**Hand-over after customer visit: rubber-tracked crawler chassis**

The customer is a land-clearing contractor. He runs his own fleet, does his own repairs and builds his own upper machines. He needs 100 bare, hydraulically driven chassis a year. His present ones work in wet ground among stumps, and most of his repairs are drowned or battered travel drives.

**Work**
- Payload 800 kg, including up to 100 kg on a light tool platform at the front.
- 2,000 N m at each track's driving wheel; 3.5 km/h.
- Climb and park on 25 degrees. It must stay parked when oil pressure is lost.
- Travel drives clear of 400 mm of standing water.
- A stump 400 mm high and 300 mm wide must pass between the tracks, with 230 mm clear elsewhere between them.
- Ground pressure below 35 kPa, loaded.

**Limits**
- Bare mass 850 kg. Trailer bed 1,650 by 2,400 mm.
- Mounting faces no higher than 950 mm. The upper machine overhangs the tracks, so they must stay below those faces.

**Interfaces**
- Oil from the upper machine: 35 L/min a side at 270 bar, through his own valves. G3/8 working ports, G1/4 drain.
- Upper machine: eight M12 bolts in two rows 380 mm apart. Each row has two pairs, 110 mm within a pair and 485 mm between pair centres. Four M10 bolts, 334 mm across by 480 mm along, start 304 mm ahead of the front pair's centre, on faces 12 mm higher.
- Tool platform: M12 bolts, outermost rows 710 mm apart; his drawing gives the rest.

**Repairs**
Worn running gear must come off in his yard with hand tools, a jack and a grease gun, without cutting or welding.

**Our side**
We are a steel fabricator with a machine shop. We have no forging dies or rubber moulds, and two welders build all our frames.

The designer's answer:

**What the ground does to it**

I size at the limits: 850 kg of chassis and 800 kg of payload weigh 16.2 kN, or 8.1 kN a side. On a crest one roller can carry a whole side, and on a stone one wheel of that roller can. On 25 degrees the slope takes 6.8 kN, and rolling resistance at a tenth of the weight on the ground adds 1.5 kN. Turning on the spot scrubs the tracks sideways. A stone between track and wheel has to go somewhere too.

**Lifting the drives out of the water**

With the driving wheel low at one end, about level with a 290 mm idler, a hub 180 mm across would reach down to about 200 mm, half the wading depth. So I raise the sprocket to 602 mm. The hub's lowest edge is then at 512 mm. The top run falls about 10 degrees to a low idler at the front. Raising both ends would gain nothing, since the idler has no motor to drown.

Five road rollers 300 mm apart put 1,200 mm of track on the ground. At 230 mm wide, that gives 16.2 kN / (2 × 1.2 × 0.23 m²) = 29 kPa. A guide roller backs the rear run, which meets stumps in reverse, and two carrier rollers hold up the top run. The track is bought: 86 mm pitch, 56 links, steel cords and forged cores.

**Drive**

Twelve teeth at 86 mm move the chassis 1,032 mm a turn. A slow motor straight on the sprocket could give the torque, but its brake would have to hold 6.8 kN / 2 × 0.164 m = 560 N m. Behind a 39:1 planetary reducer the brake sees 14 N m. I therefore buy a drive with a 15 cm³ piston motor, reducer and spring-applied brake. It gives 15 cm³ × 270 bar / 2π × 39 × 0.8 = 2,010 N m, and 35 L/min turns the sprocket at 60 rpm. A 16 cm³ motor would turn it at only 56 rpm, or 3.47 km/h. At 2,000 N m each track pulls 12.2 kN.

The track's middle lies 85 mm outboard of the motor plate's middle, so each run also bends that plate. I make it 20 mm S355. A 16 mm gusset and a closed wedge of stays carry the pull into the beam. My estimate is 245 MPa in the plate at full recoil, which a strain gauge must confirm. The sprocket is 25 mm thick between horns 32 mm apart, so it can lean a little before it rubs.

**A frame that steps over stumps**

A flat cross-beam between the track beams would sit exactly where the stump passes. Two arched box portals clear it: the crown's underside is at 664 mm, and the arch is still about 419 mm wide at 400 mm height. Two hangers for a light attachment come down to about 458 mm.

With the whole payload on one portal, the crown sees 3.9 kN × 0.435 m = 1.7 kN m. Scrubbing adds about 2.3 kN m (half a side's weight × 0.8 × 0.71 m). The crown is a box of 120 by 96 mm in 6 mm plate, with a section modulus of 73 cm³, so it bears 55 MPa. The front feet lie on the beams. The gusset wedge occupies the beam's top at the rear, so the rear feet butt against the wall there, with diaphragms behind them.

Two 100 by 80 by 3 mm stringers join the portals under the deck rails. Half the payload at mid-span gives 0.96 kN m and 35 MPa in one stringer alone. Plates with windows between portals and beams stop the beams from racking when the tracks pull against each other. The deck is a ladder of 60 mm square tube. At its front overhang, 100 kg at the tip puts about 17 MPa in the rails.

At 100 frames a year I stay with sawn tube and with laser-cut and folded plate, which need only jigs. Whether our two welders can build two a week must be worked out from the first one's welding hours. Each track beam is a folded 6 mm channel closed by a 12 mm floor, thick enough to thread for the rollers. Roller seats are drilled, tapped and reamed after welding, so weld pull does not misalign them. A mandrel holds both motor bores in line during welding.

**Rollers that come apart from outside**

A one-piece roller on a fixed axle needs a support at each end, and all of it must come down when one rim is worn. I put the bearings in the middle instead. A cast pedestal carries a turning shaft with a wheel on each end, either side of the guide horns. One M12 bolt frees a wheel.

The bearings are two 32006 taper rollers, back to back, with load centres 59 mm apart. With 8.1 kN on one wheel, 61.5 mm from the middle, the nearer bearing carries 8.1 × (61.5 + 29.5) / 59 = 12.5 kN against a static rating of 44 kN. Triple-lip seals run on hardened sleeves behind labyrinths, and fresh grease pushes dirt out. Sixteen pedestals and 32 wheels a chassis justify sand-casting patterns. They are ductile iron, with draft and with stock on the machined faces.

**Keeping the track tight, and letting a stone through**

A screw adjuster would sit in mud and seize, so I use a grease cylinder. It moves the idler from 50 mm back to 20 mm forward. Its rod carries two nested springs of opposite hand, preloaded to 277 × 66 + 81 × 74 N = 24.3 kN. In reverse at 2,000 N m the two runs pull the idler back with 12.2 × (0.985 + 0.971) = 23.8 kN, so the springs just hold, provided that the slack run has gone loose. A stone pushes the idler back up to 25 mm, where the springs reach 33 kN and the grease about 210 bar.

If a spanner could reach the rod's nut, 24.3 kN of spring could fly at whoever undid it. So a turned steel cup is welded to the yoke plate over nut and pin, with the earth clamp on that plate to keep the current out of the springs. A key in the rod's other end only spins rod and nut together, as the nut is tight on its shoulder.

The idler turns in oil on two bushes. Its yoke arms go on the shaft first and are then screwed to their plate, so no weld pulls the eyes out of line.

**Assembly and hoses**

Beams and portals are welded separately, joined in a jig, then given their deck, machined at the roller seats and painted. Rollers bolt on as units. The tensioner, with its springs already held by a pinned nut under its welded cup, slides into the beam from the front. Drives and sprockets follow. The track is levered on with the idler drawn back, then pumped tight. The working ports face up, inboard of the beams, and leave the shop plugged. Hoses and control valves belong to the upper machine.

**Check against the brief**

- Payload 800 kg: met standing for the pads, not yet shown for the M10 bosses. Half the payload on two mounting pads gives 0.98 kN × 32 mm / 496 mm³ = 63 MPa beside the bolt holes in their 8 mm tops. Tops folded from 5 mm sheet would bear 170 MPa, and at 1.4 g this mild steel would yield. The pads' 30 mm legs are too short to fold at 8 mm, so they are welded on. Even if the two front pads carried everything, they would bear 126 MPa, against a yield point of 235 MPa. With the payload's centre 249 mm ahead of those pads, each rear boss can take 7.85 kN × 249 / 304 / 2 = 3.2 kN on a 5 mm channel top. That stress must be worked out, and the top thickened if it would yield. Jolts are to be tested.
- 100 kg on the platform: met. The rails bear 17 MPa. The worst place is a wing's 5 mm top: if the bolt near its middle carries everything, 70 N m / 0.63 cm³ = 112 MPa.
- 2,000 N m: not yet shown. The drive gives 2,010 N m at 270 bar if its efficiency is 80%, which its maker must confirm. The motor plate that carries it is to be tested.
- 3.5 km/h: not yet shown. 60 rpm × 1.032 m gives 3.7 km/h before leakage. As 3.5 / 3.7 = 0.95, the maker must also confirm that less than 5% of the oil leaks past.
- 25 degrees: pull met, 24.4 kN against 8.3 kN. Grip not shown: it must reach 8.3 / 14.7 = 0.57, so try the climb on his wet ground. Parking brake to be tested. Tipping depends on the upper machine's centre of gravity. Even if centred, machine and load together tip once theirs is 0.6 m / tan 25° = 1.29 m up. His interface drawing therefore limits the payload's centre to 400 mm above the lower mounting faces and 50 mm any way from the middle of the ground run, which lies 199 mm ahead of the front M12 pairs' centres. By my tally the bare chassis has its own about 0.41 m up and near that middle. Together they are then at (800 × 1.25 + 765 × 0.41) / 1,565 = 0.84 m, and tip at atan((0.6 − 0.03) / 0.84) = 34 degrees. That leaves room for a 150 mm stone under one end, which adds 7 degrees. He must say whether his machines keep within the limit.
- Water: met, 512 mm. Knocks: not met yet. The hubs end inside the tracks' outer edges, but the valve covers stand 32 mm inboard of the tracks and still need a guard.
- Stump: met, 458 mm under the hangers. Elsewhere between the tracks: met, 260 mm under the rear feet.
- Ground pressure: met as an average, 29 kPa. If the loaded machine's centre of gravity lies more than about 40 mm ahead of or behind the middle of the ground run, one end passes 35 kPa. The payload's 50 mm limit keeps it within 800 × 50 / 1,650 = 24 mm, lengthwise and crosswise, which gives 29 × 1.12 × 1.04 = 34 kPa under the worst corner. Load on the tool platform counts in that limit: 100 kg there, about 1 m ahead of the middle, move the payload's centre 125 mm forward. For such a tool the interface drawing therefore puts the centre of the other 700 kg 90 mm behind the middle, and allows it there with the platform empty too. With the tool, the payload's centre is then (100 × 1,000 − 700 × 90) / 800 = 46 mm ahead. Without it, the loaded machine's is 700 × 90 / 1,550 = 41 mm behind, which gives 27.5 × 1.2 × 1.04 = 34 kPa. Both corner figures take the bare chassis's centre as exactly in the middle; weigh the first one end by end, and tighten the limit if it is not.
- Mass: a tally by groups gives about 765 kg, within 850 kg; weigh the first one.
- Trailer: met, 1,480 by about 2,180 mm.
- Mounting faces: met, 850 and 862 mm, with the tracks at about 798 mm. Upper machine's bolts: met, M12 at 380, 110 and 485 mm, M10 at 334 by 480 mm, 304 mm ahead. Ports: met, G3/8 and G1/4. Platform: outermost rows met, 710 mm; compare the other holes with his drawing.
- Repairs: wheels, rollers, sprockets, drives, idlers and tracks come off with hand tools. Missed inside the units: recoil springs, idler bushes and roller bearings need a press. We therefore stock sprung rods with their yoke plates, bushed idlers and whole rollers for exchange, and only we open the cup over a rod's nut. As he does his own repairs, he must say whether that will do.

The weakest margins are the 15 cm³ motor's torque, 0.5% above the need if its efficiency is 80%, and the recoil preload, 2% above the reverse pull. Any tension left in the slack run uses up the preload's margin. If that motor reaches 85%, it gives 2,140 N m, the pull is 25.5 kN and the idler gives about 3 mm. More preload would raise the spring stress, already 640 and 680 MPa at the stop, so a full pull in reverse must show that the track does not jump a tooth. The motor plate's offset is the other place to watch.

**Before release**

The chassis cannot be released until the drive's maker has confirmed 80% efficiency and less than 5% leakage. Nor can it be until the valve covers have their guard, the boss tops are worked out, the first chassis has passed the tests named above, and the customer has answered on exchange units and on the limit for his machines' centre of gravity.

design.py (build123d, millimetres) builds the pieces and their assembly, and ends with product, the parts list, where each made piece names the folder of its shop programs. Its other words: bodies: what moves as one, the first standing still; joins: how the copies of a body hold; joints: a tree, each at 0 in the pose drawn; stops: copies that meet at the end of a range; couples: gears, screws, belts and cables; rolls: how it runs on the floor; springs: their two ends; cables: drawn only; order: each copy with the way it comes from, and how far; show: about six seconds of the product at work; along: threaded on before the wire is fixed; carries: the load of its use; yearly: how many are made in a year; spec: the ratings, loads, sizes and flows of such a product; drives: what moves each axis; tools: tool points with their payload. Part 1 of 3:

FILE: design.py
"""High-drive rubber-tracked crawler chassis with a raised ladder deck. x across, y from the drive end to the platform, z up."""
import math

from build123d import *


# ---- Rubber track, 230 x 86 x 56. Heights are measured outward from the cord line.
TRACK_X, TRACK_W, LINK, LINKS = 625, 230, 86, 56
LUG_TOP, CARCASS_OUT, CARCASS_IN, EDGE_IN, RUN_HALF = 32, 10, 18, 2, 92
DENT = 0.5  # the wheels press so far into the rubber
HOLE_HALF, CORE_R, CORE_IN, BLOCK_TOP = 17, 16, 22, 21
HORN_IN, HORN_X, HORN_TIP_X, HORN_L, HORN_TIP_L = 44, (16, 39), (20, 33), 40, 28
LUG_ROWS = [(20, 0, 46, 14), (26, 0, 40, 32), (48, 0, 40, 32), (51, -5, 30, 32), (96, 17, 30, 32), (114.5, 24, 40, 16)]  # across, sweep, top length, height
LUG_FLANK = 20  # degrees
SIPE_X, SIPE_W, SIPE_DEEP = (32, 41, 58, 66, 74, 82, 90), 1.6, 1

# ---- Running gear: wheel centres as (y, z)
TEETH = 12
PITCH_R = TEETH * LINK / (2 * math.pi)
ROAD_D, CARRIER_D, IDLER_D = 160, 130, 290
SPROCKET_AT, GUIDE_AT, IDLER_AT = (50, 602), (125, 315), (1797, 288)
ROAD_Z = LUG_TOP + CARCASS_IN + ROAD_D / 2
ROAD_Y = [245 + 300 * k for k in range(5)]
FIRST_CORE_Y = 143  # where a core lies on the top run

# ---- Deck
TUBE, TUBE_WALL, TUBE_R = 60, 4, 6
DECK_W, DECK_L, DECK_Y, DECK_Z = 440, 2040, -5, 820
DECK_GAP = DECK_W - 2 * TUBE
RAIL_X = (DECK_W - TUBE) / 2
FIXING_D = 13.5  # clearance holes for the upper machine's M12 bolts
VENT_D = 6
END_HOLE_X = 148
CROSS_Y = (335, 1445, 1628)
SPINE_L = DECK_Y + DECK_L - TUBE - CROSS_Y[2] - TUBE / 2
SHEET, SHEET_R, RISE = 5, 5, 30  # channels and wings; the pads rise as high
PAD_L, PAD_T, PAD_Y, PAD_HOLES = 182, 8, (161, 646), 110  # tops of 5 would yield at 1.4 g
CHANNEL_L, CHANNEL_W, CHANNEL_DEEP, CHANNEL_Y = 406, 120, 60, (950, 1430)
BOSS_D, BOSS_H, BOSS_X, BOSS_M = 46, 12, 167, 10
PLATFORM_L, PLATFORM_W, PLATFORM_Y = 388, 102, 1663
PLATFORM_HOLES = [(-116, 0), (116, 0), (-32, 22), (32, 22)]
WING_L, WING_W, WING_Y, WING_DROP, WING_TIP, WING_ROOT = 164, 296, 1826, 4, 28, 104
WING_HOLES = [(135, -62), (135, 100), (60, -18), (60, 125)]
POCKET, POCKET_WALL, POCKET_R = 45, 3, 4

# ---- Portals and the frame between them
PLATE = 6
PORTAL_Y, PORTAL_DEEP, PORTAL_Z = (345, 1445), 120, DECK_Z - TUBE
SHOULDER_X, ARCH_X, ARCH_Z, SPLAY = 267, 163, 664, 10
BEAM_TOP = 347
REAR_FOOT, FRONT_FOOT = (260, BEAM_TOP), (325, 423)  # heights of sole and top
FRONT_FOOT_X = 680  # the front feet lie on the beams
SHOULDER_R, KNEE_R = 20, 50  # inside radii of the straps
DRAIN_D, DRAIN_FROM_BEAM = 10, 40  # in the soles
SPAN = PORTAL_Y[1] - PORTAL_Y[0] - PORTAL_DEEP
MID_Y = sum(PORTAL_Y) / 2
STRINGER_W, STRINGER_H, STRINGER_WALL = 100, 80, 3
BRACE_H, BRACE_WALL, BRACE_Z, SHORT_LEG, LONG_LEG = 40, 3, 723, 100, 140
HANGER_X, HANGER_Y, HANGER_RAKE = 70, 1427, 30
HANGER_L, PIVOT_D, PIVOT_FROM_END = 220, 25, 40  # pin holes for a light attachment, not for towing
WINDOW_PLATE_X, WINDOW_PLATE_Z = 325, 325
WINDOW_X, WINDOW_W, WINDOW_R = 470, 112, 30
WINDOWS = [(490, 138), (733, 184), (1009, 184)]  # middle, length

BEAD_LEG, STITCH_L, BRACE_BEAD_L = 6, 40, 76
ARCH_BEAD_W, ARCH_BEAD_H = 9, 3

# ---- Track beams
BEAM_W, BEAM_Z, BEAM_R, BEAM_END_Y = 150, 235, 8, 1850
BEAM_X = TRACK_X - BEAM_W / 2  # the inboard wall
BORE_W, BORE_H = BEAM_W - 2 * PLATE, BEAM_TOP - BEAM_Z - PLATE
HEAVY = 12
CORNER_REACH = 2.5  # the rear feet reach over the beam's round corner until their top strap meets it; the groove is welded full
FOOT_REACH, PED_L, PED_BOLTS = 93, 140, 104  # pedestal: centre height, length, bolt spacing
END_Y = GUIDE_AT[0] + FOOT_REACH
BEAM_Y = END_Y + HEAVY
FLOOR_W, FLOOR_Y = BEAM_W + 12, ROAD_Y[0] - PED_L / 2
END_H = GUIDE_AT[1] + PED_L / 2 + 5 - BEAM_Z
NOSE = 30
IDLER_SLOT_W, IDLER_SLOT_Y = 40, 1565
HORN_SLOT_W, HORN_SLOT_Y, EAR_R = 86, 1815, 50  # the nose clears horns and carcass with the idler drawn right back and recoiled
CLEAN_OUT_W, CLEAN_OUTS = 80, [(695, 130), (1022, 84), (1295, 130)]  # middle, length: mud and water leave through the floor
DRAIN_NOTCH_W, DRAIN_NOTCH_H = 30, 16
ADJUST, RECOIL = (-50, 20), 25
CAP_SLOT = 48
BAR_W, BAR_T, BAR_L, BAR_X = 12, 20, 420, 55  # the guide bars are welded along their inner sides
BULKHEAD_Y, BULKHEAD_T = 930, 20  # its front face, and its thickness
ACCESS_D, COVER_L, COVER_W, COVER_T, COVER_BOLTS, COVER_M = 60, 116, 80, 3, 88, 6
POST_H = (140, 32)
POST_CAP_L, POST_CAP_W = 144, 76
# A motor plate stops on the beam's wall, the floor's ledge and the portal; one mandrel through both bores keeps the two in line while they are welded.
MOTOR_PLATE_T, MOTOR_PLATE_R, MOTOR_PLATE_NECK, NECK_R = 20, 118, 400, 90
GUSSET_T, GUSSET_LEAN, GUSSET_H, GUSSET_W, GUSSET_TOP, GUSSET_PROUD = 16, 6, 335, 170, 44, 6
GUSSET_Y = PORTAL_Y[0] - PORTAL_DEEP / 2
# Gusset, stays and stay cover make a closed wedge that takes the track's pull, 17 kN a run at full recoil, into the beam; it lies under the track
STAY_T, STAY_H, STAY_TOE_Y, STAY_GAP = 8, 310, 490, 106
STAY_Y = GUSSET_Y + GUSSET_T / math.cos(math.radians(GUSSET_LEAN))

# ---- Rollers: two wheels on a live shaft in a cast pedestal
BEARING_D, BEARING_OD, BEARING_W, CUP_W, RACE_D, RACE_ANGLE = 30, 55, 17, 13, 44, 16
PED_BORE = BEARING_OD - 0.02  # M7
SHOULDER_D, SHOULDER_HALF = 48, 16  # the cups stop on it
SHIM_OD, SHIM_T = 36, 0.5  # picked for 0 to 0.05 of end play; it stays inside the bearing's cage
COLLAR_D, COLLAR_HALF, SHAFT_HALF = 37, SHOULDER_HALF - SHIM_T / 2, 65
BEARING_OUT = SHOULDER_HALF + BEARING_W
SLEEVE_D, SLEEVE_L = 40, 12  # the hardened track of a seal
ROLLER_SEAL_OD, ROLLER_SEAL_W, ROLLER_SEAL_GRIP, ROLLER_SEAL_Z = 58, 8, 0.45, BEARING_OUT + 2
PED_HALF, PED_BOSS_D, PED_BASE_T, PED_BASE_W, PED_WEB_W, PED_WEB_T = 44, 72, 20, 52, 56, 24
LIP_D, LIP_L, LIP_GAP = 67, 5.5, 0.75  # the pedestal's lips run in recesses of the wheels, as labyrinths
PED_SPOT_D, PED_SPOT, PED_SOLE_STOCK = 28, 2, 3
DOWEL_D, DOWEL_L, DOWEL_IN, DOWELS_APART, DOWEL_PLAY = 8, 20, 12, 34, 0.05
NIPPLE_TURN = -30  # a grease gun reaches the nipple between the wheels
DRAFT = 1.5
WHEEL_IN, WHEEL_WEB, WHEEL_RIM, WHEEL_HUB_D, WHEEL_BOSS_D, WHEEL_BOSS_Z = 40, 8, 7, 80, 46, 66
RECESS_D, RECESS_Z = LIP_D + 2 * LIP_GAP, BEARING_OUT + SLEEVE_L
ROAD_OUT, CARRIER_OUT, DISH_DRAFT = 83, 90, 5
SEAT_GRIP, SLIP = 0.01, 0.04  # k6 under a bearing; play of a slip fit
BOLT_M, BOLT_CLEAR = 12, 13.5
WHEEL_CAP_D, WHEEL_CAP_T = 44, 10
PITCHES = {5: 0.8, 6: 1, 10: 1.5, 12: 1.75, 14: 1.5, 16: 2, 20: 2.5}

# ---- Idler and tensioner
IDLER_RIM_W, IDLER_RIM_ID, IDLER_WEB, IDLER_HUB_D, IDLER_HUB_HALF = 26, 250, 14, 72, 44.5
IDLER_HOLES, IDLER_HOLE_D, IDLER_HOLE_R = 6, 50, 82
BUSH_D, BUSH_OD, BUSH_L, SEAL_SEAT = 35, 39, 30, 8
SEAL_D, SEAL_OD, SEAL_W = 35, 52, 7
THRUST_OD, THRUST_T = 64, 3
YOKE_IN, ARM_T, ARM_H, YOKE_Y, YOKE_T, ARM_PAST = 48, 20, 64, 1540, 25, 45
YOKE_OUT = YOKE_IN + ARM_T
ARM_BACK = YOKE_Y + YOKE_T - IDLER_AT[0]
YOKE_M, YOKE_CLEAR, YOKE_SCREWS_APART, YOKE_TAP = 10, 11, 36, 24  # the arms go on the shaft first, and are then screwed to the plate
AXLE_HALF, AXLE_M, OIL_D = YOKE_OUT + 0.5, 16, 6  # the caps seat on the shaft, not on the arms
SET_M, SET_L = 10, 25  # set screws keep the shaft from turning
CAP_NECK_D, CAP_NECK, CAP_D, CAP_T = 44, 8, 80, 8
# The piston is still 6 past its seal when the yoke is on its front stop and the spring is pumped to the end of its recoil.
CYLINDER_D, CYLINDER_L, CYLINDER_DEEP, CYLINDER_FLATS, CYLINDER_FLAT_L = 68, 185, 125, 62, 62
RAM_D, RAM_LEAD, PISTON_PLAY = 45, 4, 0.08
CYLINDER_BORE = RAM_D + 0.2  # the piston rides on the guide ring, clear of the steel
CYLINDER_BOLT, VALVE_FROM_BASE, VALVE_M, GREASE_WAY = 18, 46, 14, 12
WIPER_OD, WIPER_H, WIPER_LIP = 55, 7, 3
ROD_SEAL_OD, ROD_SEAL_H, ROD_SEAL_SLOT, ROD_SEAL_LAND = 55, 7, 8, 12
GUIDE_RING_OD, GUIDE_RING_W, GUIDE_RING_SLOT, GUIDE_RING_LAND = 48, 9.5, 9.7, 25
CYLINDER_SEAT_T = IDLER_AT[1] - CYLINDER_FLATS / 2 - BEAM_Z
VALVE_Y = BULKHEAD_Y + VALVE_FROM_BASE
# Two nested springs of opposite hand, 277 + 81 N/mm: 24.3 kN on the nut and 33.3 kN at the stop, where their wires bear 640 and 680 MPa.
SPRING_OD, SPRING_WIRE, SPRING_COILS, SPRING_L, SPRING_FREE = 100, 20, 11.5, 350, 416
SEAT_T, SEAT_SPIGOT_D, SEAT_SPIGOT = 10, 58, 12
INNER_OD, INNER_WIRE, INNER_COILS, INNER_L, INNER_FREE = 55, 11, 21.5, SPRING_L - 2 * SEAT_SPIGOT, 400  # it stands on the seats' spigots
SPRING_Y = YOKE_Y - SEAT_T - SPRING_L
ROD_Y = BULKHEAD_Y + CYLINDER_L - CYLINDER_DEEP - ADJUST[0]
ROD_MID_D, ROD_STEM_D, ROD_M, ROD_THREAD, ROD_TIP_D, ROD_TIP = 30, 24, 20, 34, 16, 12
PISTON_L = SPRING_Y - SEAT_T - ROD_Y
ROD_STOP = YOKE_Y - SEAT_T - SEAT_SPIGOT - RECOIL - ROD_Y
# A press holds the spring down and a key in the piston's socket holds the rod; the nut is tightened on this shoulder, which sets the preload, and is pinned.
ROD_SHOULDER = YOKE_Y + YOKE_T - ROD_Y
ROD_L = ROD_SHOULDER + ROD_THREAD + ROD_TIP
KEY_AF, KEY_DEEP, KEY_PILOT = 22, 20, 26
NUT_WASHER_OD, NUT_WASHER_T = 40, 8
NUT_Y = YOKE_Y + YOKE_T + NUT_WASHER_T
GUARD_D, GUARD_WALL = 50, 4  # a cup welded over the pinned nut, so that hand tools cannot let the springs go
NUT_PIN_D, NUT_PIN_L, NUT_PIN_Z = 5, 28, ROD_SHOULDER + ROD_THREAD + 3

# ---- Travel drive, along its axis from the frame flange
PILOT_D, DRIVE_PCD, DRIVE_FLANGE_D, DRIVE_FLANGE_T, DRIVE_M, SPIGOT_L = 140, 160, 180, 16, 10, 16
FRAME_SCREWS, SPROCKET_SCREWS = 8, 9
SPROCKET_W, SPROCKET_TIP_D, GAP_PLAY, TOOTH_FLARE = 25, 344, 0.5, 12
SPROCKET_WINDOW_D, SPROCKET_WINDOW_R = 38, 115  # they save weight and shed mud
HUB_FACE = TRACK_X - SPROCKET_W / 2 - BEAM_X
MOTOR_D, MOTOR_BACK, VALVE_COVER_T, VALVE_COVER_W = 126, -36, 36, 116
PORT_FACE = MOTOR_BACK - VALVE_COVER_T
SPINDLE_D, SPINDLE_END, CAVITY_D, CAVITY_END = 90, 96, 76, 62
# Two taper roller bearings 32918 (C0 about 160 kN), back to back: their load centres lie at 36 and 86, either side of the track's middle at 75.
HUB_BEARING, HUB_SHOULDER = (SPINDLE_D, 125, 23, 19, 110, 13), (58, 64)
HUB_BEARING_OD, HUB_BEARING_W = HUB_BEARING[1:3]
HUB_END, HUB_COVER_T = 168, 12
BARREL_D, ROTOR_D, PISTON_D, PISTON_R, PISTONS, SWASH = 62, 18, 13, 22, 9, 16
MODULE, RING, SUN_1, SUN_2 = 1.5, 78, 12, 18  # the gears are drawn at their pitch circles
PLANET_1, PLANET_2 = (RING - SUN_1) // 2, (RING - SUN_2) // 2
ORBIT_1, ORBIT_2 = MODULE * (SUN_1 + PLANET_1) / 2, MODULE * (SUN_2 + PLANET_2) / 2
# At 2000 N m the flanks bear 1350 and 1450 MPa. The planets' needle rollers are drawn as one with them
STAGE_1_Z, STAGE_1_W, STAGE_1_PLANETS, STAGE_1_PIN = 151, 14, 3, 18
STAGE_2_Z, STAGE_2_W, STAGE_2_PLANETS, STAGE_2_PIN = 105, 36, 4, 24
FIXED_CARRIER_D, FIXED_CARRIER_T = 100, 8  # splined on the spindle, and drawn as one with it
RATIO = (1 + RING / SUN_1) * (1 + RING / SUN_2) - 1  # 39 : 1
G14, G38, G1 = (13.157, 1.337, 18, 6), (16.662, 1.337, 22, 8), (33.249, 2.309, 39, 17)  # thread, pitch, collar, key
PLUG_L = 12
PORT_X, COVER_PLUG_R, COVER_SCREW_R, COVER_EAR_R, COVER_SINK = 19, 40, 56, 12, 11
PORT_SEAT_D = 28  # the flat round each G3/8 port, ISO 1179-1
LEAK_WAY_D, LEAK_GROOVE, LEAK_GROOVE_DEEP = 6, (60, 76), 2  # the case drains from the barrel's rim
VALVE_BOSS_W, VALVE_BOSS_L, VALVE_BOSS_H = 40, 26, 6  # over the brake valve, on two sides of the cover
BRAKE_D, BRAKE_Z, FACE_SEAL_D, FACE_SEAL_W = 92, -12, (108, 132), 8
HUB_SCREW_R, HUB_SCREW_M, HUB_SCREW_SINK = 64, 5, 6

UP = (Align.CENTER, Align.CENTER, Align.MIN)
DOWN = (Align.CENTER, Align.CENTER, Align.MAX)
SIDES = (-1, 1)


def sin(degrees):
    return math.sin(math.radians(degrees))


def cos(degrees):
    return math.cos(math.radians(degrees))


def tan(degrees):
    return math.tan(math.radians(degrees))


def polar(radius, count, start=0):
    return [(radius * cos(start + 360 * k / count), radius * sin(start + 360 * k / count)) for k in range(count)]


# ---------------------------------------------------------------- the track's path
# The cord line runs round these circles (y, z, radius): forward along the ground, back along the top.
WRAP = [(ROAD_Y[0], ROAD_Z, ROAD_D / 2 + CARCASS_IN), (ROAD_Y[-1], ROAD_Z, ROAD_D / 2 + CARCASS_IN), (*IDLER_AT, IDLER_D / 2 + CORE_IN),
        (*SPROCKET_AT, PITCH_R), (*GUIDE_AT, ROAD_D / 2 + CARCASS_IN)]


def tangent(a, b):
    """The outward direction and the length of the run from circle a to circle b."""
    apart = math.dist(a[:2], b[:2])
    return math.degrees(math.atan2(b[1] - a[1], b[0] - a[0]) - math.acos((a[2] - b[2]) / apart)) % 360, math.sqrt(apart ** 2 - (a[2] - b[2]) ** 2)


RUNS = [tangent(a, b) for a, b in zip(WRAP, WRAP[1:] + WRAP[:1])]
BENDS = [(RUNS[k][0] - RUNS[k - 1][0]) % 360 for k in range(len(WRAP))]
STRETCHES = [length for k, circle in enumerate(WRAP) for length in (math.radians(BENDS[k]) * circle[2], RUNS[k][1])]
TRACK_L = sum(STRETCHES)
TOP_RUN = RUNS[2][0]
FIRST_CORE = sum(STRETCHES[:5]) + (IDLER_AT[0] + WRAP[2][2] * cos(TOP_RUN) - FIRST_CORE_Y) / sin(TOP_RUN)
SPROCKET_TURN = TOP_RUN + math.degrees((FIRST_CORE - sum(STRETCHES[:6])) / PITCH_R)  # a tooth gap under every core
CARRIER_Z = [BEAM_TOP + h + HEAVY + FOOT_REACH for h in POST_H]
CARRIER_AT = [(SPROCKET_AT[0] + (PITCH_R - CARCASS_IN - CARRIER_D / 2 - (z - SPROCKET_AT[1]) * sin(TOP_RUN)) / cos(TOP_RUN), z) for z in CARRIER_Z]


def on_track(s):
    """The place s along the cord line: x across the track, z outward."""
    s, k = s % TRACK_L, 0
    while s > STRETCHES[k]:
        s, k = s - STRETCHES[k], k + 1
    y, z, r = WRAP[k // 2]
    out, along = (RUNS[k // 2][0], s) if k % 2 else (RUNS[k // 2 - 1][0] + math.degrees(s / r), 0)
    return Plane(origin=(0, y + r * cos(out) - along * sin(out), z + r * sin(out) + along * cos(out)), x_dir=(1, 0, 0), z_dir=(0, cos(out), sin(out)))


# ---------------------------------------------------------------- sketches that several pieces share
def tube_section(w, h, wall, r):
    with BuildSketch() as section:
        RectangleRounded(w, h, r)
        RectangleRounded(w - 2 * wall, h - 2 * wall, r - wall, mode=Mode.SUBTRACT)
    return section.sketch


def channel_section(w, h, t, r):
    """A channel that opens downward, its back on y = 0."""
    with BuildSketch() as section:
        with Locations((0, -h)):
            RectangleRounded(w, 2 * h, r + t)
            RectangleRounded(w - 2 * t, 2 * (h - t), r, mode=Mode.SUBTRACT)
        Rectangle(w, h, align=(Align.CENTER, Align.MAX), mode=Mode.INTERSECT)
    return section.sketch


def outline(*corners):
    """A closed outline through (x, y) or (x, y, corner radius)."""
    with BuildSketch() as shape:
        with BuildLine():
            Polyline(*[c[:2] for c in corners], close=True)
        make_face()
        for c in corners:
            if len(c) == 3:
                fillet(shape.vertices().sort_by_distance((*c[:2], 0))[0], c[2])
    return shape.sketch


def half_section(*corners):
    """An outline of (radius, z) corners, to be revolved about z."""
    return Plane.XZ * outline(*corners)


def both_sides(corners):
    """A symmetric line from its right half."""
    return corners + [(-c[0], *c[1:]) for c in reversed(corners)]


def tapped_hole(m, deep):
    """Half section of a blind thread that enters at z = 0, with its drill's run-out and point."""
    core, drilled = (m - PITCHES[m]) / 2, deep + 3 * PITCHES[m]
    return half_section((0, 0), (m / 2, 0), (m / 2, -deep), (core, -deep), (core, -drilled), (0, -drilled - core * tan(20)))


def mitre_cut(length, angle, half):
    """Plan of a bar along x whose ends lean in toward +y."""
    lean = half * tan(angle)
    return outline((-length / 2 - lean, -half), (length / 2 + lean, -half), (length / 2 - lean, half), (-length / 2 + lean, half))


# ---------------------------------------------------------------- deck
def make_deck_rail():
    with BuildPart() as rail:
        extrude(Plane.YZ * tube_section(TUBE, TUBE, TUBE_WALL, TUBE_R), amount=DECK_L / 2, both=True)
        extrude(mitre_cut(DECK_L - TUBE, 45, TUBE), amount=TUBE, both=True, mode=Mode.INTERSECT)
    return rail.part


def make_end_member():
    with BuildPart() as member:
        extrude(Plane.YZ * tube_section(TUBE, TUBE, TUBE_WALL, TUBE_R), amount=DECK_W / 2, both=True)
        extrude(mitre_cut(DECK_W - TUBE, 45, TUBE), amount=TUBE, both=True, mode=Mode.INTERSECT)
        with GridLocations(2 * END_HOLE_X, 0, 2, 1):
            Hole(FIXING_D / 2)
    return member.part


def vented_tube(length, w=TUBE, h=TUBE, wall=TUBE_WALL):
    """A square-cut tube along x with a vent in its underside."""
    with BuildPart() as tube:
        extrude(Plane.YZ * tube_section(w, h, wall, TUBE_R), amount=length / 2, both=True)
        Cylinder(VENT_D / 2, h, align=DOWN, mode=Mode.SUBTRACT)
    return tube.part


def make_cross_tube():
    return vented_tube(DECK_GAP)


def make_spine_tube():
    return vented_tube(SPINE_L)


def make_stringer():
    return vented_tube(SPAN, STRINGER_W, STRINGER_H, STRINGER_WALL)


def brace_length(leg):
    return leg * math.sqrt(2) - TUBE


def brace(leg):
    with BuildPart() as tube:
        extrude(Plane.YZ * tube_section(TUBE, BRACE_H, BRACE_WALL, TUBE_R), amount=leg, both=True)
        extrude(mitre_cut(brace_length(leg), 45, TUBE / 2), amount=TUBE, both=True, mode=Mode.INTERSECT)
        Cylinder(VENT_D / 2, BRACE_H, align=DOWN, mode=Mode.SUBTRACT)
    return tube.part


def make_short_brace():
    return brace(SHORT_LEG)


def make_long_brace():
    return brace(LONG_LEG)


def make_stake_pocket():
    with BuildPart() as pocket:
        extrude(tube_section(POCKET, POCKET, POCKET_WALL, POCKET_R), amount=TUBE)
    return pocket.part


def make_hanger():
    with BuildPart() as hanger:
        extrude(Plane.YZ.offset(-TUBE) * tube_section(TUBE, TUBE, TUBE_WALL, TUBE_R), amount=HANGER_L + TUBE)
        split(bisect_by=Plane(origin=(0, 0, 0), z_dir=(cos(HANGER_RAKE), -sin(HANGER_RAKE), 0)))
        with Locations((HANGER_L - PIVOT_FROM_END, 0)):
            Hole(PIVOT_D / 2)
    return hanger.part


def deck_channel(length, width, holes):
    """An inverted channel along x, its top on z = 0."""
    with BuildPart() as channel:
        extrude(Plane.YZ * channel_section(width, RISE, SHEET, SHEET_R), amount=length / 2, both=True)
        with Locations(*holes):
            Hole(FIXING_D / 2)
    return channel.part


def make_side_pad():
    """Its top lies on z = 0; the legs are too short to fold at this thickness, and are welded on."""
    with BuildPart() as pad:
        Box(TUBE, PAD_L, PAD_T, align=DOWN)
        with Locations(*[(0, side * PAD_HOLES / 2) for side in SIDES]):
            Hole(FIXING_D / 2)
    return pad.part


def make_pad_leg():
    with BuildPart() as leg:
        Box(TUBE, PAD_T, RISE - PAD_T, align=UP)
    return leg.part


def make_platform_channel():
    return deck_channel(PLATFORM_L, PLATFORM_W, PLATFORM_HOLES)


def make_cross_channel():
    with BuildPart() as channel:
        extrude(Plane.YZ * channel_section(CHANNEL_W, CHANNEL_DEEP, SHEET, SHEET_R), amount=CHANNEL_L / 2, both=True)
        with Locations(*[(side * RAIL_X, 0, -RISE) for side in SIDES]):
            Box(TUBE + 1, CHANNEL_W, CHANNEL_DEEP, align=DOWN, mode=Mode.SUBTRACT)  # notches over the rails
        with GridLocations(2 * BOSS_X, 0, 2, 1):
            Hole(FIXING_D / 2)
    return channel.part


def make_boss():
    with BuildPart() as boss:
        Cylinder(BOSS_D / 2, BOSS_H, align=UP)
        chamfer(boss.edges().sort_by(Axis.Z)[-1], 1)
        Hole(BOSS_M / 2)
    return boss.part


def wing(hand):
    """It reaches out along hand * x from the rail, its top on z = 0."""
    with BuildPart() as bracket:
        extrude(Plane.YZ * channel_section(WING_W, WING_ROOT, SHEET, SHEET_R), amount=WING_L)
        extrude(Plane.XZ * outline((0, -WING_ROOT), (WING_L, -WING_ROOT), (WING_L, -WING_TIP)), amount=WING_W, both=True, mode=Mode.SUBTRACT)
        with Locations(*WING_HOLES):
            Hole(FIXING_D / 2)
        if hand < 0:
            mirror(about=Plane.YZ, mode=Mode.REPLACE)
    return bracket.part


def make_left_wing():
    return wing(-1)


def make_right_wing():
    return wing(1)


# ---------------------------------------------------------------- portals
def outer_line(foot, inset):
    """A portal's upper outline (x, z, radius), or the line so far inside it."""
    shift, top, end = inset * tan((90 - SPLAY) / 2), foot[1], FRONT_FOOT_X if foot == FRONT_FOOT else BEAM_X + CORNER_REACH
    return both_sides([(end, top - inset), (SHOULDER_X + (PORTAL_Z - top) * tan(SPLAY) - shift, top - inset, KNEE_R + inset),
                       (SHOULDER_X - shift, PORTAL_Z - inset, SHOULDER_R + PLATE - inset)])


def inner_line(foot, inset):
    """The outline of the arch and the soles, or the line so far inside the portal."""
    shift, sole = inset * tan((90 - SPLAY) / 2), foot[0]
    return both_sides([(BEAM_X, sole + inset), (ARCH_X + (ARCH_Z - sole) * tan(SPLAY) + shift, sole + inset, KNEE_R + PLATE - inset),
                       (ARCH_X + shift, ARCH_Z + inset, KNEE_R + inset)])


def make_rear_portal_plate():
    toe = (BEAM_X + CORNER_REACH, REAR_FOOT[0])
    with BuildPart() as plate:
        with BuildSketch():
            add(outline(*outer_line(REAR_FOOT, 0), (-toe[0], toe[1]), *reversed(inner_line(REAR_FOOT, 0)[1:-1]), toe))
            with Locations(*[(side * TRACK_X, BEAM_Z) for side in SIDES]):
                RectangleRounded(BEAM_W, 2 * (BEAM_TOP - BEAM_Z), BEAM_R + PLATE, mode=Mode.SUBTRACT)  # round the beam's corner
        extrude(amount=PLATE, dir=(0, 0, 1))
    return plate.part


def make_front_portal_plate():
    notch = [(BEAM_X, BEAM_TOP, BEAM_R + PLATE), (FRONT_FOOT_X, BEAM_TOP)]  # round the beam's corner
    with BuildPart() as plate:
        extrude(outline(*outer_line(FRONT_FOOT, 0), *both_sides(notch)[2:], *reversed(inner_line(FRONT_FOOT, 0)), *notch), amount=PLATE, dir=(0, 0, 1))
    return plate.part


STRAP_W, FOOT_CAP_H = PORTAL_DEEP - 2 * PLATE, FRONT_FOOT[1] - PLATE - BEAM_TOP


def strap(line, foot):
    with BuildPart() as strip:
        extrude(outline(*line(foot, 0), *reversed(line(foot, PLATE))), amount=STRAP_W / 2, both=True)
        if line is inner_line:
            with Locations(*[(side * (BEAM_X - DRAIN_FROM_BEAM), foot[0]) for side in SIDES]):
                Cylinder(DRAIN_D / 2, 4 * PLATE, rotation=(90, 0, 0), mode=Mode.SUBTRACT)
    return strip.part


def make_rear_outer_strap():
    return strap(outer_line, REAR_FOOT)


def make_rear_inner_strap():
    return strap(inner_line, REAR_FOOT)


def make_front_outer_strap():
    return strap(outer_line, FRONT_FOOT)


def make_front_inner_strap():
    return strap(inner_line, FRONT_FOOT)


def make_foot_cap():
    with BuildPart() as cap:
        Box(STRAP_W, FOOT_CAP_H, PLATE, align=UP)
    return cap.part


def make_window_plate():
    with BuildPart() as plate:
        with BuildSketch():
            with Locations((WINDOW_PLATE_X, MID_Y)):
                Rectangle(BEAM_X - WINDOW_PLATE_X, SPAN, align=(Align.MIN, Align.CENTER))
            for y, length in WINDOWS:
                with Locations((WINDOW_X, y)):
                    RectangleRounded(WINDOW_W, length, WINDOW_R, mode=Mode.SUBTRACT)
        extrude(amount=PLATE)
    return plate.part


# ---------------------------------------------------------------- weld metal
def fillet_bead(length):
    """It lies along x, in the corner between a floor on z = 0 and a wall on y = 0."""
    with BuildPart() as bead:
        with BuildSketch(Plane.YZ):
            with BuildLine():
                Polyline((0, BEAD_LEG), (0, 0), (BEAD_LEG, 0))
                RadiusArc((0, BEAD_LEG), (BEAD_LEG, 0), 1.5 * BEAD_LEG)
            make_face()
        extrude(amount=length / 2, both=True)
    return bead.part


def make_stitch_bead():
    return fillet_bead(STITCH_L)


def make_brace_bead():
    return fillet_bead(BRACE_BEAD_L)


def make_window_bead():
    return fillet_bead(BEAM_X - WINDOW_PLATE_X)


def make_arch_bead():
    """The crown of the corner weld along the rear portal's lower edge, between the motor plates."""
    with BuildPart() as bead:
        with BuildSketch():
            add(outline(*inner_line(REAR_FOOT, 0), *reversed(inner_line(REAR_FOOT, ARCH_BEAD_W))))
            Rectangle(2 * (BEAM_X - MOTOR_PLATE_T - BEAD_LEG), 2 * PORTAL_Z, mode=Mode.INTERSECT)
        extrude(amount=ARCH_BEAD_H, dir=(0, 0, 1))
        fillet(bead.edges().group_by(Axis.Z)[-1], ARCH_BEAD_H - 0.5)
    return bead.part


# ---------------------------------------------------------------- track beams
CAP_SLOT_Y = (IDLER_AT[0] + ADJUST[0] - RECOIL, IDLER_AT[0] + ADJUST[1] - (CAP_SLOT - CAP_NECK_D) / 2)
FLOOR_TAPS = [(0, y + side * PED_BOLTS / 2) for y in ROAD_Y for side in SIDES]
END_TAPS = [(0, GUIDE_AT[1] - BEAM_Z + side * PED_BOLTS / 2) for side in SIDES]
POST_TAPS = [(0, side * PED_BOLTS / 2) for side in SIDES]
FLOOR_DOWELS = [(side * DOWELS_APART / 2, y) for y in ROAD_Y for side in SIDES]
END_DOWELS = [(side * DOWELS_APART / 2, GUIDE_AT[1] - BEAM_Z) for side in SIDES]
POST_DOWELS = [(side * DOWELS_APART / 2, 0) for side in SIDES]
DOWEL_HOLE = DOWEL_D + DOWEL_PLAY
COVER_HOLES = [(side * COVER_BOLTS / 2, 0) for side in SIDES]


def idler_slot():
    with BuildSketch() as slot:
        with Locations((0, BEAM_END_Y)):
            SlotOverall(2 * (BEAM_END_Y - IDLER_SLOT_Y), IDLER_SLOT_W, rotation=90)
            RectangleRounded(HORN_SLOT_W, 2 * (BEAM_END_Y - HORN_SLOT_Y), 10)
    return slot.sketch


def make_beam_channel():
    with BuildPart() as beam:
        extrude(Plane.XZ.offset(-BEAM_Y) * channel_section(BEAM_W, BEAM_TOP - BEAM_Z, PLATE, BEAM_R), amount=BEAM_Y - BEAM_END_Y)
        with BuildSketch(*[Plane.YZ.offset(x) for x in (-BEAM_W / 2, BORE_W / 2)]):  # the ears that close the slots
            with Locations((CAP_SLOT_Y[1], IDLER_AT[1] - BEAM_TOP)):
                Circle(EAR_R)
            with Locations((BEAM_END_Y, IDLER_AT[1] - BEAM_TOP)):
                Rectangle(EAR_R, 2 * EAR_R, align=(Align.MIN, Align.CENTER), mode=Mode.INTERSECT)
        extrude(amount=PLATE)
        extrude(idler_slot(), amount=PLATE, both=True, mode=Mode.SUBTRACT)
        with BuildSketch(Plane.YZ):
            SlotCenterPoint((sum(CAP_SLOT_Y) / 2, IDLER_AT[1] - BEAM_TOP), (CAP_SLOT_Y[1], IDLER_AT[1] - BEAM_TOP), CAP_SLOT)
        extrude(amount=BEAM_W, both=True, mode=Mode.SUBTRACT)
        with Locations((0, VALVE_Y)):
            Hole(ACCESS_D / 2)
            with Locations(*COVER_HOLES):
                Hole(COVER_M / 2)
    return beam.part


def make_beam_floor():
    with BuildPart() as floor:
        with BuildSketch():
            add(outline(*both_sides([(FLOOR_W / 2 - NOSE, FLOOR_Y), (FLOOR_W / 2, FLOOR_Y + NOSE), (FLOOR_W / 2, BEAM_END_Y)])))
            add(idler_slot(), mode=Mode.SUBTRACT)
            for y, length in CLEAN_OUTS:
                with Locations((0, y)):
                    RectangleRounded(CLEAN_OUT_W, length, 25, mode=Mode.SUBTRACT)
        extrude(amount=HEAVY, dir=(0, 0, 1))
        with Locations(*FLOOR_TAPS):
            Hole(BOLT_M / 2)
        with Locations(*FLOOR_DOWELS):
            Hole(DOWEL_HOLE / 2)
        with Locations((0, BULKHEAD_Y + CYLINDER_BOLT)):
            Hole(BOLT_CLEAR / 2)
    return floor.part


def make_beam_end():
    with BuildPart() as end:
        extrude(outline(*both_sides([(BEAM_W / 2, 0), (BEAM_W / 2, END_H - NOSE), (BEAM_W / 2 - NOSE, END_H)])), amount=HEAVY, dir=(0, 0, 1))
        with Locations(*END_TAPS):
            Hole(BOLT_M / 2)
        with Locations(*END_DOWELS):
            Hole(DOWEL_HOLE / 2)
    return end.part


def beam_inside():
    return outline(*both_sides([(BORE_W / 2, 0), (BORE_W / 2, BORE_H - HEAVY), (BORE_W / 2 - HEAVY, BORE_H)]))


def make_bulkhead():
    with BuildPart() as bulkhead:
        extrude(beam_inside(), amount=BULKHEAD_T, dir=(0, 0, 1))
    return bulkhead.part


def make_diaphragm():
    """One stands in the beam behind each plate of the rear portal."""
    with BuildPart() as diaphragm:
        with BuildSketch():
            add(beam_inside())
            RectangleRounded(DRAIN_NOTCH_W, 2 * DRAIN_NOTCH_H, PLATE, mode=Mode.SUBTRACT)
        extrude(amount=PLATE, dir=(0, 0, 1))
    return diaphragm.part


def make_cylinder_seat():
    with BuildPart() as seat:
        Box(CYLINDER_D, 2 * CYLINDER_BOLT, CYLINDER_SEAT_T, align=UP)
        Hole(BOLT_CLEAR / 2)
    return seat.part


def make_guide_bar():
    with BuildPart() as bar:
        Box(BAR_W, BAR_L, BAR_T)
    return bar.part


def post(height):
    with BuildPart() as tube:
        extrude(tube_section(TUBE, TUBE, TUBE_WALL, TUBE_R), amount=height)
    return tube.part


def make_tall_post():
    return post(POST_H[0])


def make_short_post():
    return post(POST_H[1])


def make_post_cap():
    with BuildPart() as cap:
        with BuildSketch():
            RectangleRounded(POST_CAP_W, POST_CAP_L, 8)
        extrude(amount=HEAVY)
        with Locations(*POST_TAPS):
            Hole(BOLT_M / 2)
        with Locations(*POST_DOWELS):
            Hole(DOWEL_HOLE / 2)
        Hole(VENT_D / 2)
    return cap.part


def make_access_cover():
    with BuildPart() as cover:
        with BuildSketch():
            RectangleRounded(COVER_L, COVER_W, 15)
        extrude(amount=COVER_T)
        with Locations(*COVER_HOLES):
            Hole(COVER_M / 2 + 0.5)
    return cover.part


FRAME_HOLES = polar(DRIVE_PCD / 2, FRAME_SCREWS, 180 / FRAME_SCREWS)
SPROCKET_HOLES = polar(DRIVE_PCD / 2, SPROCKET_SCREWS)
DRIVE_CLEAR = 11


def make_motor_plate():
    """Its origin is on the drive's axis; x runs along the chassis and y up."""
    corners = [(END_Y, MOTOR_PLATE_NECK), (END_Y, BEAM_Z), (GUSSET_Y, BEAM_Z), (GUSSET_Y, BEAM_TOP),
               (GUSSET_Y - GUSSET_H * sin(GUSSET_LEAN), BEAM_TOP + GUSSET_H * cos(GUSSET_LEAN))]
    corners = [(y - SPROCKET_AT[0], z - SPROCKET_AT[1]) for y, z in corners]
    top, under = tangent((*corners[-1], 0), (0, 0, MOTOR_PLATE_R))[0], tangent((0, 0, MOTOR_PLATE_R), (*corners[0], 0))[0]
    with BuildPart() as plate:
        with BuildSketch() as shape:
            with BuildLine():
                nose = CenterArc((0, 0), MOTOR_PLATE_R, top, under - top)
                Polyline(nose @ 1, *corners, nose @ 0)
            make_face()
            fillet(shape.vertices().sort_by_distance((*corners[0], 0))[0], NECK_R)
        extrude(amount=MOTOR_PLATE_T / 2, both=True)
        Hole(PILOT_D / 2)  # H8, for the drive's spigot
        chamfer(plate.edges().filter_by(GeomType.CIRCLE).filter_by(lambda e: e.radius == PILOT_D / 2), 1)
        with Locations(*FRAME_HOLES):
            Hole(DRIVE_CLEAR / 2)
    return plate.part


def make_gusset():
    with BuildPart() as gusset:
        shoulder = STAY_H + 4
        extrude(outline((0, 0), (GUSSET_W, 0), (GUSSET_W, shoulder), (GUSSET_TOP + GUSSET_H - shoulder, shoulder), (GUSSET_TOP, GUSSET_H), (0, GUSSET_H)), amount=GUSSET_T / 2, both=True)
    return gusset.part


STAY_HEAD, STAY_TOE = (-STAY_H * sin(GUSSET_LEAN), STAY_H * cos(GUSSET_LEAN)), (STAY_TOE_Y - STAY_Y, 0)
STAY_SLOPE = math.degrees(math.atan2(STAY_HEAD[1], STAY_TOE[0] - STAY_HEAD[0]))
STAY_COVER_FROM = PLATE / tan(STAY_SLOPE)
STAY_COVER_L = math.dist(STAY_HEAD, STAY_TOE) - STAY_COVER_FROM - PLATE / tan(90 - GUSSET_LEAN - STAY_SLOPE)


def make_stay():
    """Its origin is the corner between gusset and beam."""
    with BuildPart() as stay:
        extrude(outline((0, 0), STAY_TOE, STAY_HEAD), amount=STAY_T / 2, both=True)
    return stay.part


def make_stay_cover():
    with BuildPart() as cover:
        Box(STAY_GAP, STAY_COVER_L, PLATE, align=(Align.CENTER, Align.MIN, Align.MIN))
    return cover.part


# ---------------------------------------------------------------- rollers
def drafted_round(d, half):
    """Half section of a cast boss that parts at z = 0."""
    return half_section((0, -half), (d / 2 - half * tan(DRAFT), -half), (d / 2, 0), (d / 2 - half * tan(DRAFT), half), (0, half))


def pedestal_casting(stock=0):
    """The bore lies along z and the machined sole at y = FOOT_REACH; stock is what the boss's faces carry for machining, while the sole always carries PED_SOLE_STOCK."""
    under = FOOT_REACH - PED_BASE_T
    with BuildPart() as casting:
        revolve(drafted_round(PED_BOSS_D, PED_HALF + stock))
        with BuildSketch() as base:
            with Locations((0, under)):
                Rectangle(PED_L, PED_BASE_T + PED_SOLE_STOCK, align=(Align.CENTER, Align.MIN))
        extrude(base.sketch, amount=PED_BASE_W / 2, both=True, taper=DRAFT)
        with BuildSketch() as web:
            Rectangle(PED_WEB_W, under + 5, align=(Align.CENTER, Align.MIN))
        extrude(web.sketch, amount=PED_WEB_T / 2, both=True, taper=DRAFT)
        roots = casting.edges().filter_by(lambda e: e.bounding_box().min.Y > 15 and e.bounding_box().max.Y < under + 1
                                          and max(abs(v.X) for v in e.vertices()) < PED_WEB_W / 2 + 0.1 and max(abs(v.Z) for v in e.vertices()) < PED_WEB_T / 2 + 0.1
                                          and e.bounding_box().size.Y < 20)
        fillet(roots, 4)
    return casting.part


def make_pedestal():
    cup, seal = PED_BORE / 2, ROLLER_SEAL_OD / 2
    right = [(SHOULDER_D / 2, SHOULDER_HALF), (cup, SHOULDER_HALF), (cup, ROLLER_SEAL_Z - 0.5), (cup + 0.5, ROLLER_SEAL_Z), (seal, ROLLER_SEAL_Z), (seal, PED_HALF - 0.5), (seal + 0.5, PED_HALF), (0, PED_HALF)]
    with BuildPart() as pedestal:
        add(pedestal_casting())
        split(bisect_by=Plane.XZ.offset(-FOOT_REACH))
        revolve(half_section(*right, *[(r, -z) for r, z in reversed(right)]), mode=Mode.SUBTRACT)
        with Locations(*[(0, 0, side * (PED_HALF - LIP_L / 2)) for side in SIDES]):
            add(ring(LIP_D, PED_BOSS_D, -LIP_L / 2, LIP_L / 2), mode=Mode.SUBTRACT)
        with Locations(Plane.XZ.offset(PED_BASE_T - FOOT_REACH)):
            with GridLocations(PED_BOLTS, 0, 2, 1):
                CounterBoreHole(BOLT_CLEAR / 2, PED_SPOT_D / 2, PED_SPOT, PED_BASE_T)
        for side in SIDES:
            with Locations(Plane(origin=(0, FOOT_REACH, side * DOWELS_APART / 2), z_dir=(0, 1, 0))):
                Hole((DOWEL_D - SEAT_GRIP) / 2, DOWEL_IN + 1)
        with Locations(NIPPLE_SEAT):
            Hole(GREASE_NIPPLE_D / 2, PED_BOSS_D / 2)
    return pedestal.part


NIPPLE_SEAT = Plane(origin=(*polar(PED_BOSS_D / 2, 1, NIPPLE_TURN)[0], 0), x_dir=(0, 0, 1), z_dir=(*polar(1, 1, NIPPLE_TURN)[0], 0))
SHAFT_TAP = 26


def make_roller_shaft():
    seat, end = (BEARING_D + SEAT_GRIP) / 2, (BEARING_D - SLIP) / 2
    right = [(COLLAR_D / 2, COLLAR_HALF), (seat, COLLAR_HALF), (seat, BEARING_OUT - 1.5), (end, BEARING_OUT - 0.5), (end, SHAFT_HALF - 1), (end - 1, SHAFT_HALF), (0, SHAFT_HALF)]
    with BuildPart() as shaft:
        revolve(half_section(*right, *[(r, -z) for r, z in reversed(right)]))
        for flip in (0, 180):
            revolve(Rot(flip, 0, 0) * Pos(0, 0, SHAFT_HALF) * tapped_hole(BOLT_M, SHAFT_TAP), mode=Mode.SUBTRACT)
    return shaft.part


def make_seal_sleeve():
    """It is clamped between cone and wheel; the seal goes on over its long chamfer."""
    bore, r = BEARING_D / 2, SLEEVE_D / 2
    with BuildPart() as sleeve:
        revolve(half_section((bore, 0.5), (bore + 0.5, 0), (r, 0), (r, SLEEVE_L - 1.5), (r - 0.5, SLEEVE_L), (bore, SLEEVE_L)))
    return sleeve.part


def wheel_dish(d, out):
    """The cast dish of a wheel, from the rim's face in to the boss's face."""
    floor = WHEEL_IN + WHEEL_WEB
    return [(d / 2 - WHEEL_RIM, out), (d / 2 - WHEEL_RIM - (out - floor) * tan(DISH_DRAFT), floor, 6), (WHEEL_HUB_D / 2, floor, 6), (WHEEL_BOSS_D / 2, WHEEL_BOSS_Z)]


def wheel(d, out):
    """z is measured from the middle of the track; the floor of the recess bears on the seal sleeve."""
    bore = BEARING_D / 2
    with BuildPart() as dish:
        revolve(half_section((bore, RECESS_Z + 0.5), (bore + 0.5, RECESS_Z), (RECESS_D / 2, RECESS_Z), (RECESS_D / 2, WHEEL_IN + 0.5), (RECESS_D / 2 + 0.5, WHEEL_IN),
                             (d / 2 - 3, WHEEL_IN), (d / 2, WHEEL_IN + 3), (d / 2, out - 2), (d / 2 - 2, out), *wheel_dish(d, out), (bore, WHEEL_BOSS_Z)))
    return dish.part


def make_road_wheel():
    return wheel(ROAD_D, ROAD_OUT)


def make_carrier_wheel():
    return wheel(CARRIER_D, CARRIER_OUT)


def make_wheel_cap():
    with BuildPart() as cap:
        Cylinder(WHEEL_CAP_D / 2, WHEEL_CAP_T, align=UP)
        Hole(BOLT_M / 2 + 0.5)
    return cap.part


# ---------------------------------------------------------------- sprocket
GAP_R = CORE_R + GAP_PLAY
GAP_AT = PITCH_R - CORE_IN + GAP_R


def sprocket_outline():
    """The first tooth gap lies on +x."""
    lip = (GAP_AT - GAP_R * sin(TOOTH_FLARE), GAP_R * cos(TOOTH_FLARE))
    mouth = (lip[0] + 40 * cos(TOOTH_FLARE), lip[1] + 40 * sin(TOOTH_FLARE))
    with BuildSketch() as gap:
        with BuildLine():
            ThreePointArc(lip, (GAP_AT - GAP_R, 0), (lip[0], -lip[1]))
            Polyline(lip, mouth, (mouth[0], -mouth[1]), (lip[0], -lip[1]))
        make_face()
    with BuildSketch() as teeth:
        Circle(SPROCKET_TIP_D / 2)
        with PolarLocations(0, TEETH):
            add(gap.sketch, mode=Mode.SUBTRACT)
        fillet(teeth.vertices().filter_by(lambda v: abs(math.hypot(v.X, v.Y) - SPROCKET_TIP_D / 2) < 0.01 and abs(v.Y) > 0.01), 14)
    return teeth.sketch


SPROCKET_WINDOWS = polar(SPROCKET_WINDOW_R, TEETH, 180 / TEETH)


def make_sprocket():
    with BuildPart() as sprocket:
        extrude(sprocket_outline(), amount=SPROCKET_W)
        with Locations(*SPROCKET_WINDOWS):
            Hole(SPROCKET_WINDOW_D / 2)
        Hole(PILOT_D / 2)  # H8, on the hub's pilot
        chamfer(sprocket.edges().filter_by(GeomType.CIRCLE).filter_by(lambda e: e.radius == PILOT_D / 2).sort_by(Axis.Z)[0], 1)
        with Locations(*SPROCKET_HOLES):
            Hole(DRIVE_CLEAR / 2)
    return sprocket.part


# ---------------------------------------------------------------- idler and tensioner
def idler_web():
    """The cast side of the idler, from the hub's face out to the rim's."""
    return [(IDLER_HUB_D / 2, IDLER_HUB_HALF), (IDLER_HUB_D / 2 + 3, IDLER_WEB / 2, 8), (IDLER_RIM_ID / 2 - 4, IDLER_WEB / 2, 4), (IDLER_RIM_ID / 2, IDLER_RIM_W / 2)]


def idler_window():
    """Half section of a cast lightening hole."""
    return half_section((0, -IDLER_WEB), (IDLER_HOLE_D / 2 + 1, -IDLER_WEB), (IDLER_HOLE_D / 2, 0), (IDLER_HOLE_D / 2 + 1, IDLER_WEB), (0, IDLER_WEB))


def make_idler():
    seat = IDLER_HUB_HALF - SEAL_SEAT
    right = [(BUSH_OD / 2, seat - 1), (BUSH_OD / 2 + 0.5, seat), (SEAL_OD / 2, seat, 0.8), (SEAL_OD / 2, IDLER_HUB_HALF - 1), (SEAL_OD / 2 + 0.5, IDLER_HUB_HALF), *idler_web(),
             (IDLER_D / 2 - 3, IDLER_RIM_W / 2), (IDLER_D / 2, IDLER_RIM_W / 2 - 3)]
    with BuildPart() as window:
        revolve(idler_window())
    with BuildPart() as idler:
        revolve(half_section(*right, *[(c[0], -c[1], *c[2:]) for c in reversed(right)]))
        with PolarLocations(IDLER_HOLE_R, IDLER_HOLES):
            add(window.part, mode=Mode.SUBTRACT)
    return idler.part


AXLE_TAP = 30


def make_idler_shaft():
    with BuildPart() as shaft:
        Cylinder((BUSH_D - SLIP) / 2, 2 * AXLE_HALF)  # f7, in the bushes
        chamfer(shaft.edges().filter_by(GeomType.CIRCLE), 1.5)
        for flip in (0, 180):
            revolve(Rot(flip, 0, 0) * Pos(0, 0, AXLE_HALF) * tapped_hole(AXLE_M, AXLE_TAP), mode=Mode.SUBTRACT)
        # oil is filled through one bolt hole into the room between the bushes; the bolt, set with thread sealant, shuts it
        revolve(half_section((0, AXLE_HALF), (OIL_D / 2, AXLE_HALF), (OIL_D / 2, -4), (0, -4 - OIL_D / 2 * tan(20))), mode=Mode.SUBTRACT)
        Cylinder(2, BUSH_D, rotation=(0, 90, 0), mode=Mode.SUBTRACT)
    return shaft.part


def make_thrust_washer():
    with BuildPart() as washer:
        Cylinder(THRUST_OD / 2, THRUST_T, align=UP)
        Hole(BUSH_D / 2 + 0.25)
    return washer.part


def arm_outline(stock=0):
    """stock is what the rear end carries for machining."""
    return outline((ARM_BACK - stock, -ARM_H / 2), (ARM_PAST, -ARM_H / 2, 12), (ARM_PAST, ARM_H / 2, 12), (ARM_BACK - stock, ARM_H / 2))

def make_yoke_arm():
    """Its origin is on the idler's axis; x runs forward."""
    with BuildPart() as arm:
        extrude(arm_outline(), amount=ARM_T / 2, both=True)
        Hole(BUSH_D / 2)  # H7
        chamfer(arm.edges().filter_by(GeomType.CIRCLE).filter_by(lambda e: e.radius == BUSH_D / 2).sort_by(Axis.Z)[-1], 1)
        Cylinder(SET_M / 2, ARM_PAST, rotation=(0, 90, 0), align=UP, mode=Mode.SUBTRACT)
        for side in SIDES:
            mouth = Plane(origin=(ARM_BACK, side * YOKE_SCREWS_APART / 2, 0), z_dir=(-1, 0, 0))
            revolve(mouth * tapped_hole(YOKE_M, YOKE_TAP), Axis(mouth.origin, mouth.z_dir), mode=Mode.SUBTRACT)
    return arm.part


YOKE_HOLES = [(a * (YOKE_IN + ARM_T / 2), b * YOKE_SCREWS_APART / 2) for a in SIDES for b in SIDES]


def make_yoke_plate():
    with BuildPart() as plate:
        Box(2 * YOKE_OUT, ARM_H, YOKE_T, align=UP)
        Hole(FRONT_SEAT_BORE / 2)
        with Locations(*YOKE_HOLES):
            Hole(YOKE_CLEAR / 2)
    return plate.part


def make_nut_guard():
    """Its mouth lies on z = 0, on the yoke plate."""
    inside = ROD_L - ROD_SHOULDER + RECOIL + 2  # the rod's tip moves forward in it when the idler recoils
    with BuildPart() as guard:
        Cylinder(GUARD_D / 2, inside + GUARD_WALL, align=UP)
        chamfer(guard.edges().sort_by(Axis.Z)[-1], 1)
        Cylinder(GUARD_D / 2 - GUARD_WALL, inside, align=UP, mode=Mode.SUBTRACT)
        with Locations((0, 0, 12)):  # water drains downward
            Cylinder(VENT_D / 2, GUARD_D, rotation=(90, 0, 0), align=UP, mode=Mode.SUBTRACT)
    return guard.part


def make_guide_cap():
    with BuildPart() as cap:
        top = CAP_NECK + CAP_T
        revolve(half_section((0, 0), (CAP_NECK_D / 2 - 0.5, 0), (CAP_NECK_D / 2, 0.5), (CAP_NECK_D / 2, CAP_NECK), (CAP_D / 2, CAP_NECK), (CAP_D / 2, top - 2), (CAP_D / 2 - 2, top), (0, top)))
        Hole(AXLE_M / 2 + 0.75)
    return cap.part


def spring_seat(bore):
    with BuildPart() as seat:
        top = SEAT_T + SEAT_SPIGOT
        revolve(half_section((0, 0), (SPRING_OD / 2, 0), (SPRING_OD / 2, SEAT_T), (SEAT_SPIGOT_D / 2, SEAT_T), (SEAT_SPIGOT_D / 2, top - 1), (SEAT_SPIGOT_D / 2 - 1, top), (0, top)))
        Hole(bore / 2)
    return seat.part


REAR_SEAT_BORE, FRONT_SEAT_BORE = ROD_MID_D + 0.5, ROD_STEM_D + 0.5


def make_rear_seat():
    return spring_seat(REAR_SEAT_BORE)


def make_front_seat():
    return spring_seat(FRONT_SEAT_BORE)


def coil(outside, wire, length):
    with BuildPart() as spring:
        Cylinder(outside / 2, length, align=UP)
        Hole(outside / 2 - wire)
    return spring.part


def make_recoil_spring():
    return coil(SPRING_OD, SPRING_WIRE, SPRING_L)


def make_inner_spring():
    return coil(INNER_OD, INNER_WIRE, INNER_L)


def make_tension_rod():
    piston, thread_end = (RAM_D - PISTON_PLAY) / 2, ROD_SHOULDER + ROD_THREAD
    with BuildPart() as rod:
        revolve(half_section((0, 0), (piston - 1.5, 0), (piston, RAM_LEAD), (piston, PISTON_L), (ROD_MID_D / 2, PISTON_L), (ROD_MID_D / 2, ROD_STOP),
                             (ROD_STEM_D / 2, ROD_STOP), (ROD_STEM_D / 2, ROD_SHOULDER), (ROD_M / 2, ROD_SHOULDER), (ROD_M / 2, thread_end - 2), (ROD_TIP_D / 2, thread_end),
                             (ROD_TIP_D / 2, ROD_L - 1), (ROD_TIP_D / 2 - 1, ROD_L), (0, ROD_L)))
        revolve(half_section((0, 0), (KEY_AF / 2, 0), (KEY_AF / 2, KEY_PILOT), (0, KEY_PILOT + KEY_AF / 2 * tan(20))), mode=Mode.SUBTRACT)
        with BuildSketch():
            RegularPolygon(KEY_AF / 2, 6, major_radius=False)
        extrude(amount=KEY_DEEP, mode=Mode.SUBTRACT)
        with Locations(Plane(origin=(0, 0, NUT_PIN_Z), z_dir=(0, 1, 0))):
            Hole(NUT_PIN_D / 2)
    return rod.part


CYLINDER_TAP, VALVE_TAP, GREASE_WAY_END = 22, 17, VALVE_FROM_BASE - 5
VALVE_L, VALVE_RING_D, VALVE_RING_T = 16, 18, 1.5
CYLINDER_GROOVES = [(ROD_SEAL_OD, ROD_SEAL_LAND, ROD_SEAL_SLOT), (GUIDE_RING_OD, GUIDE_RING_LAND, GUIDE_RING_SLOT)]
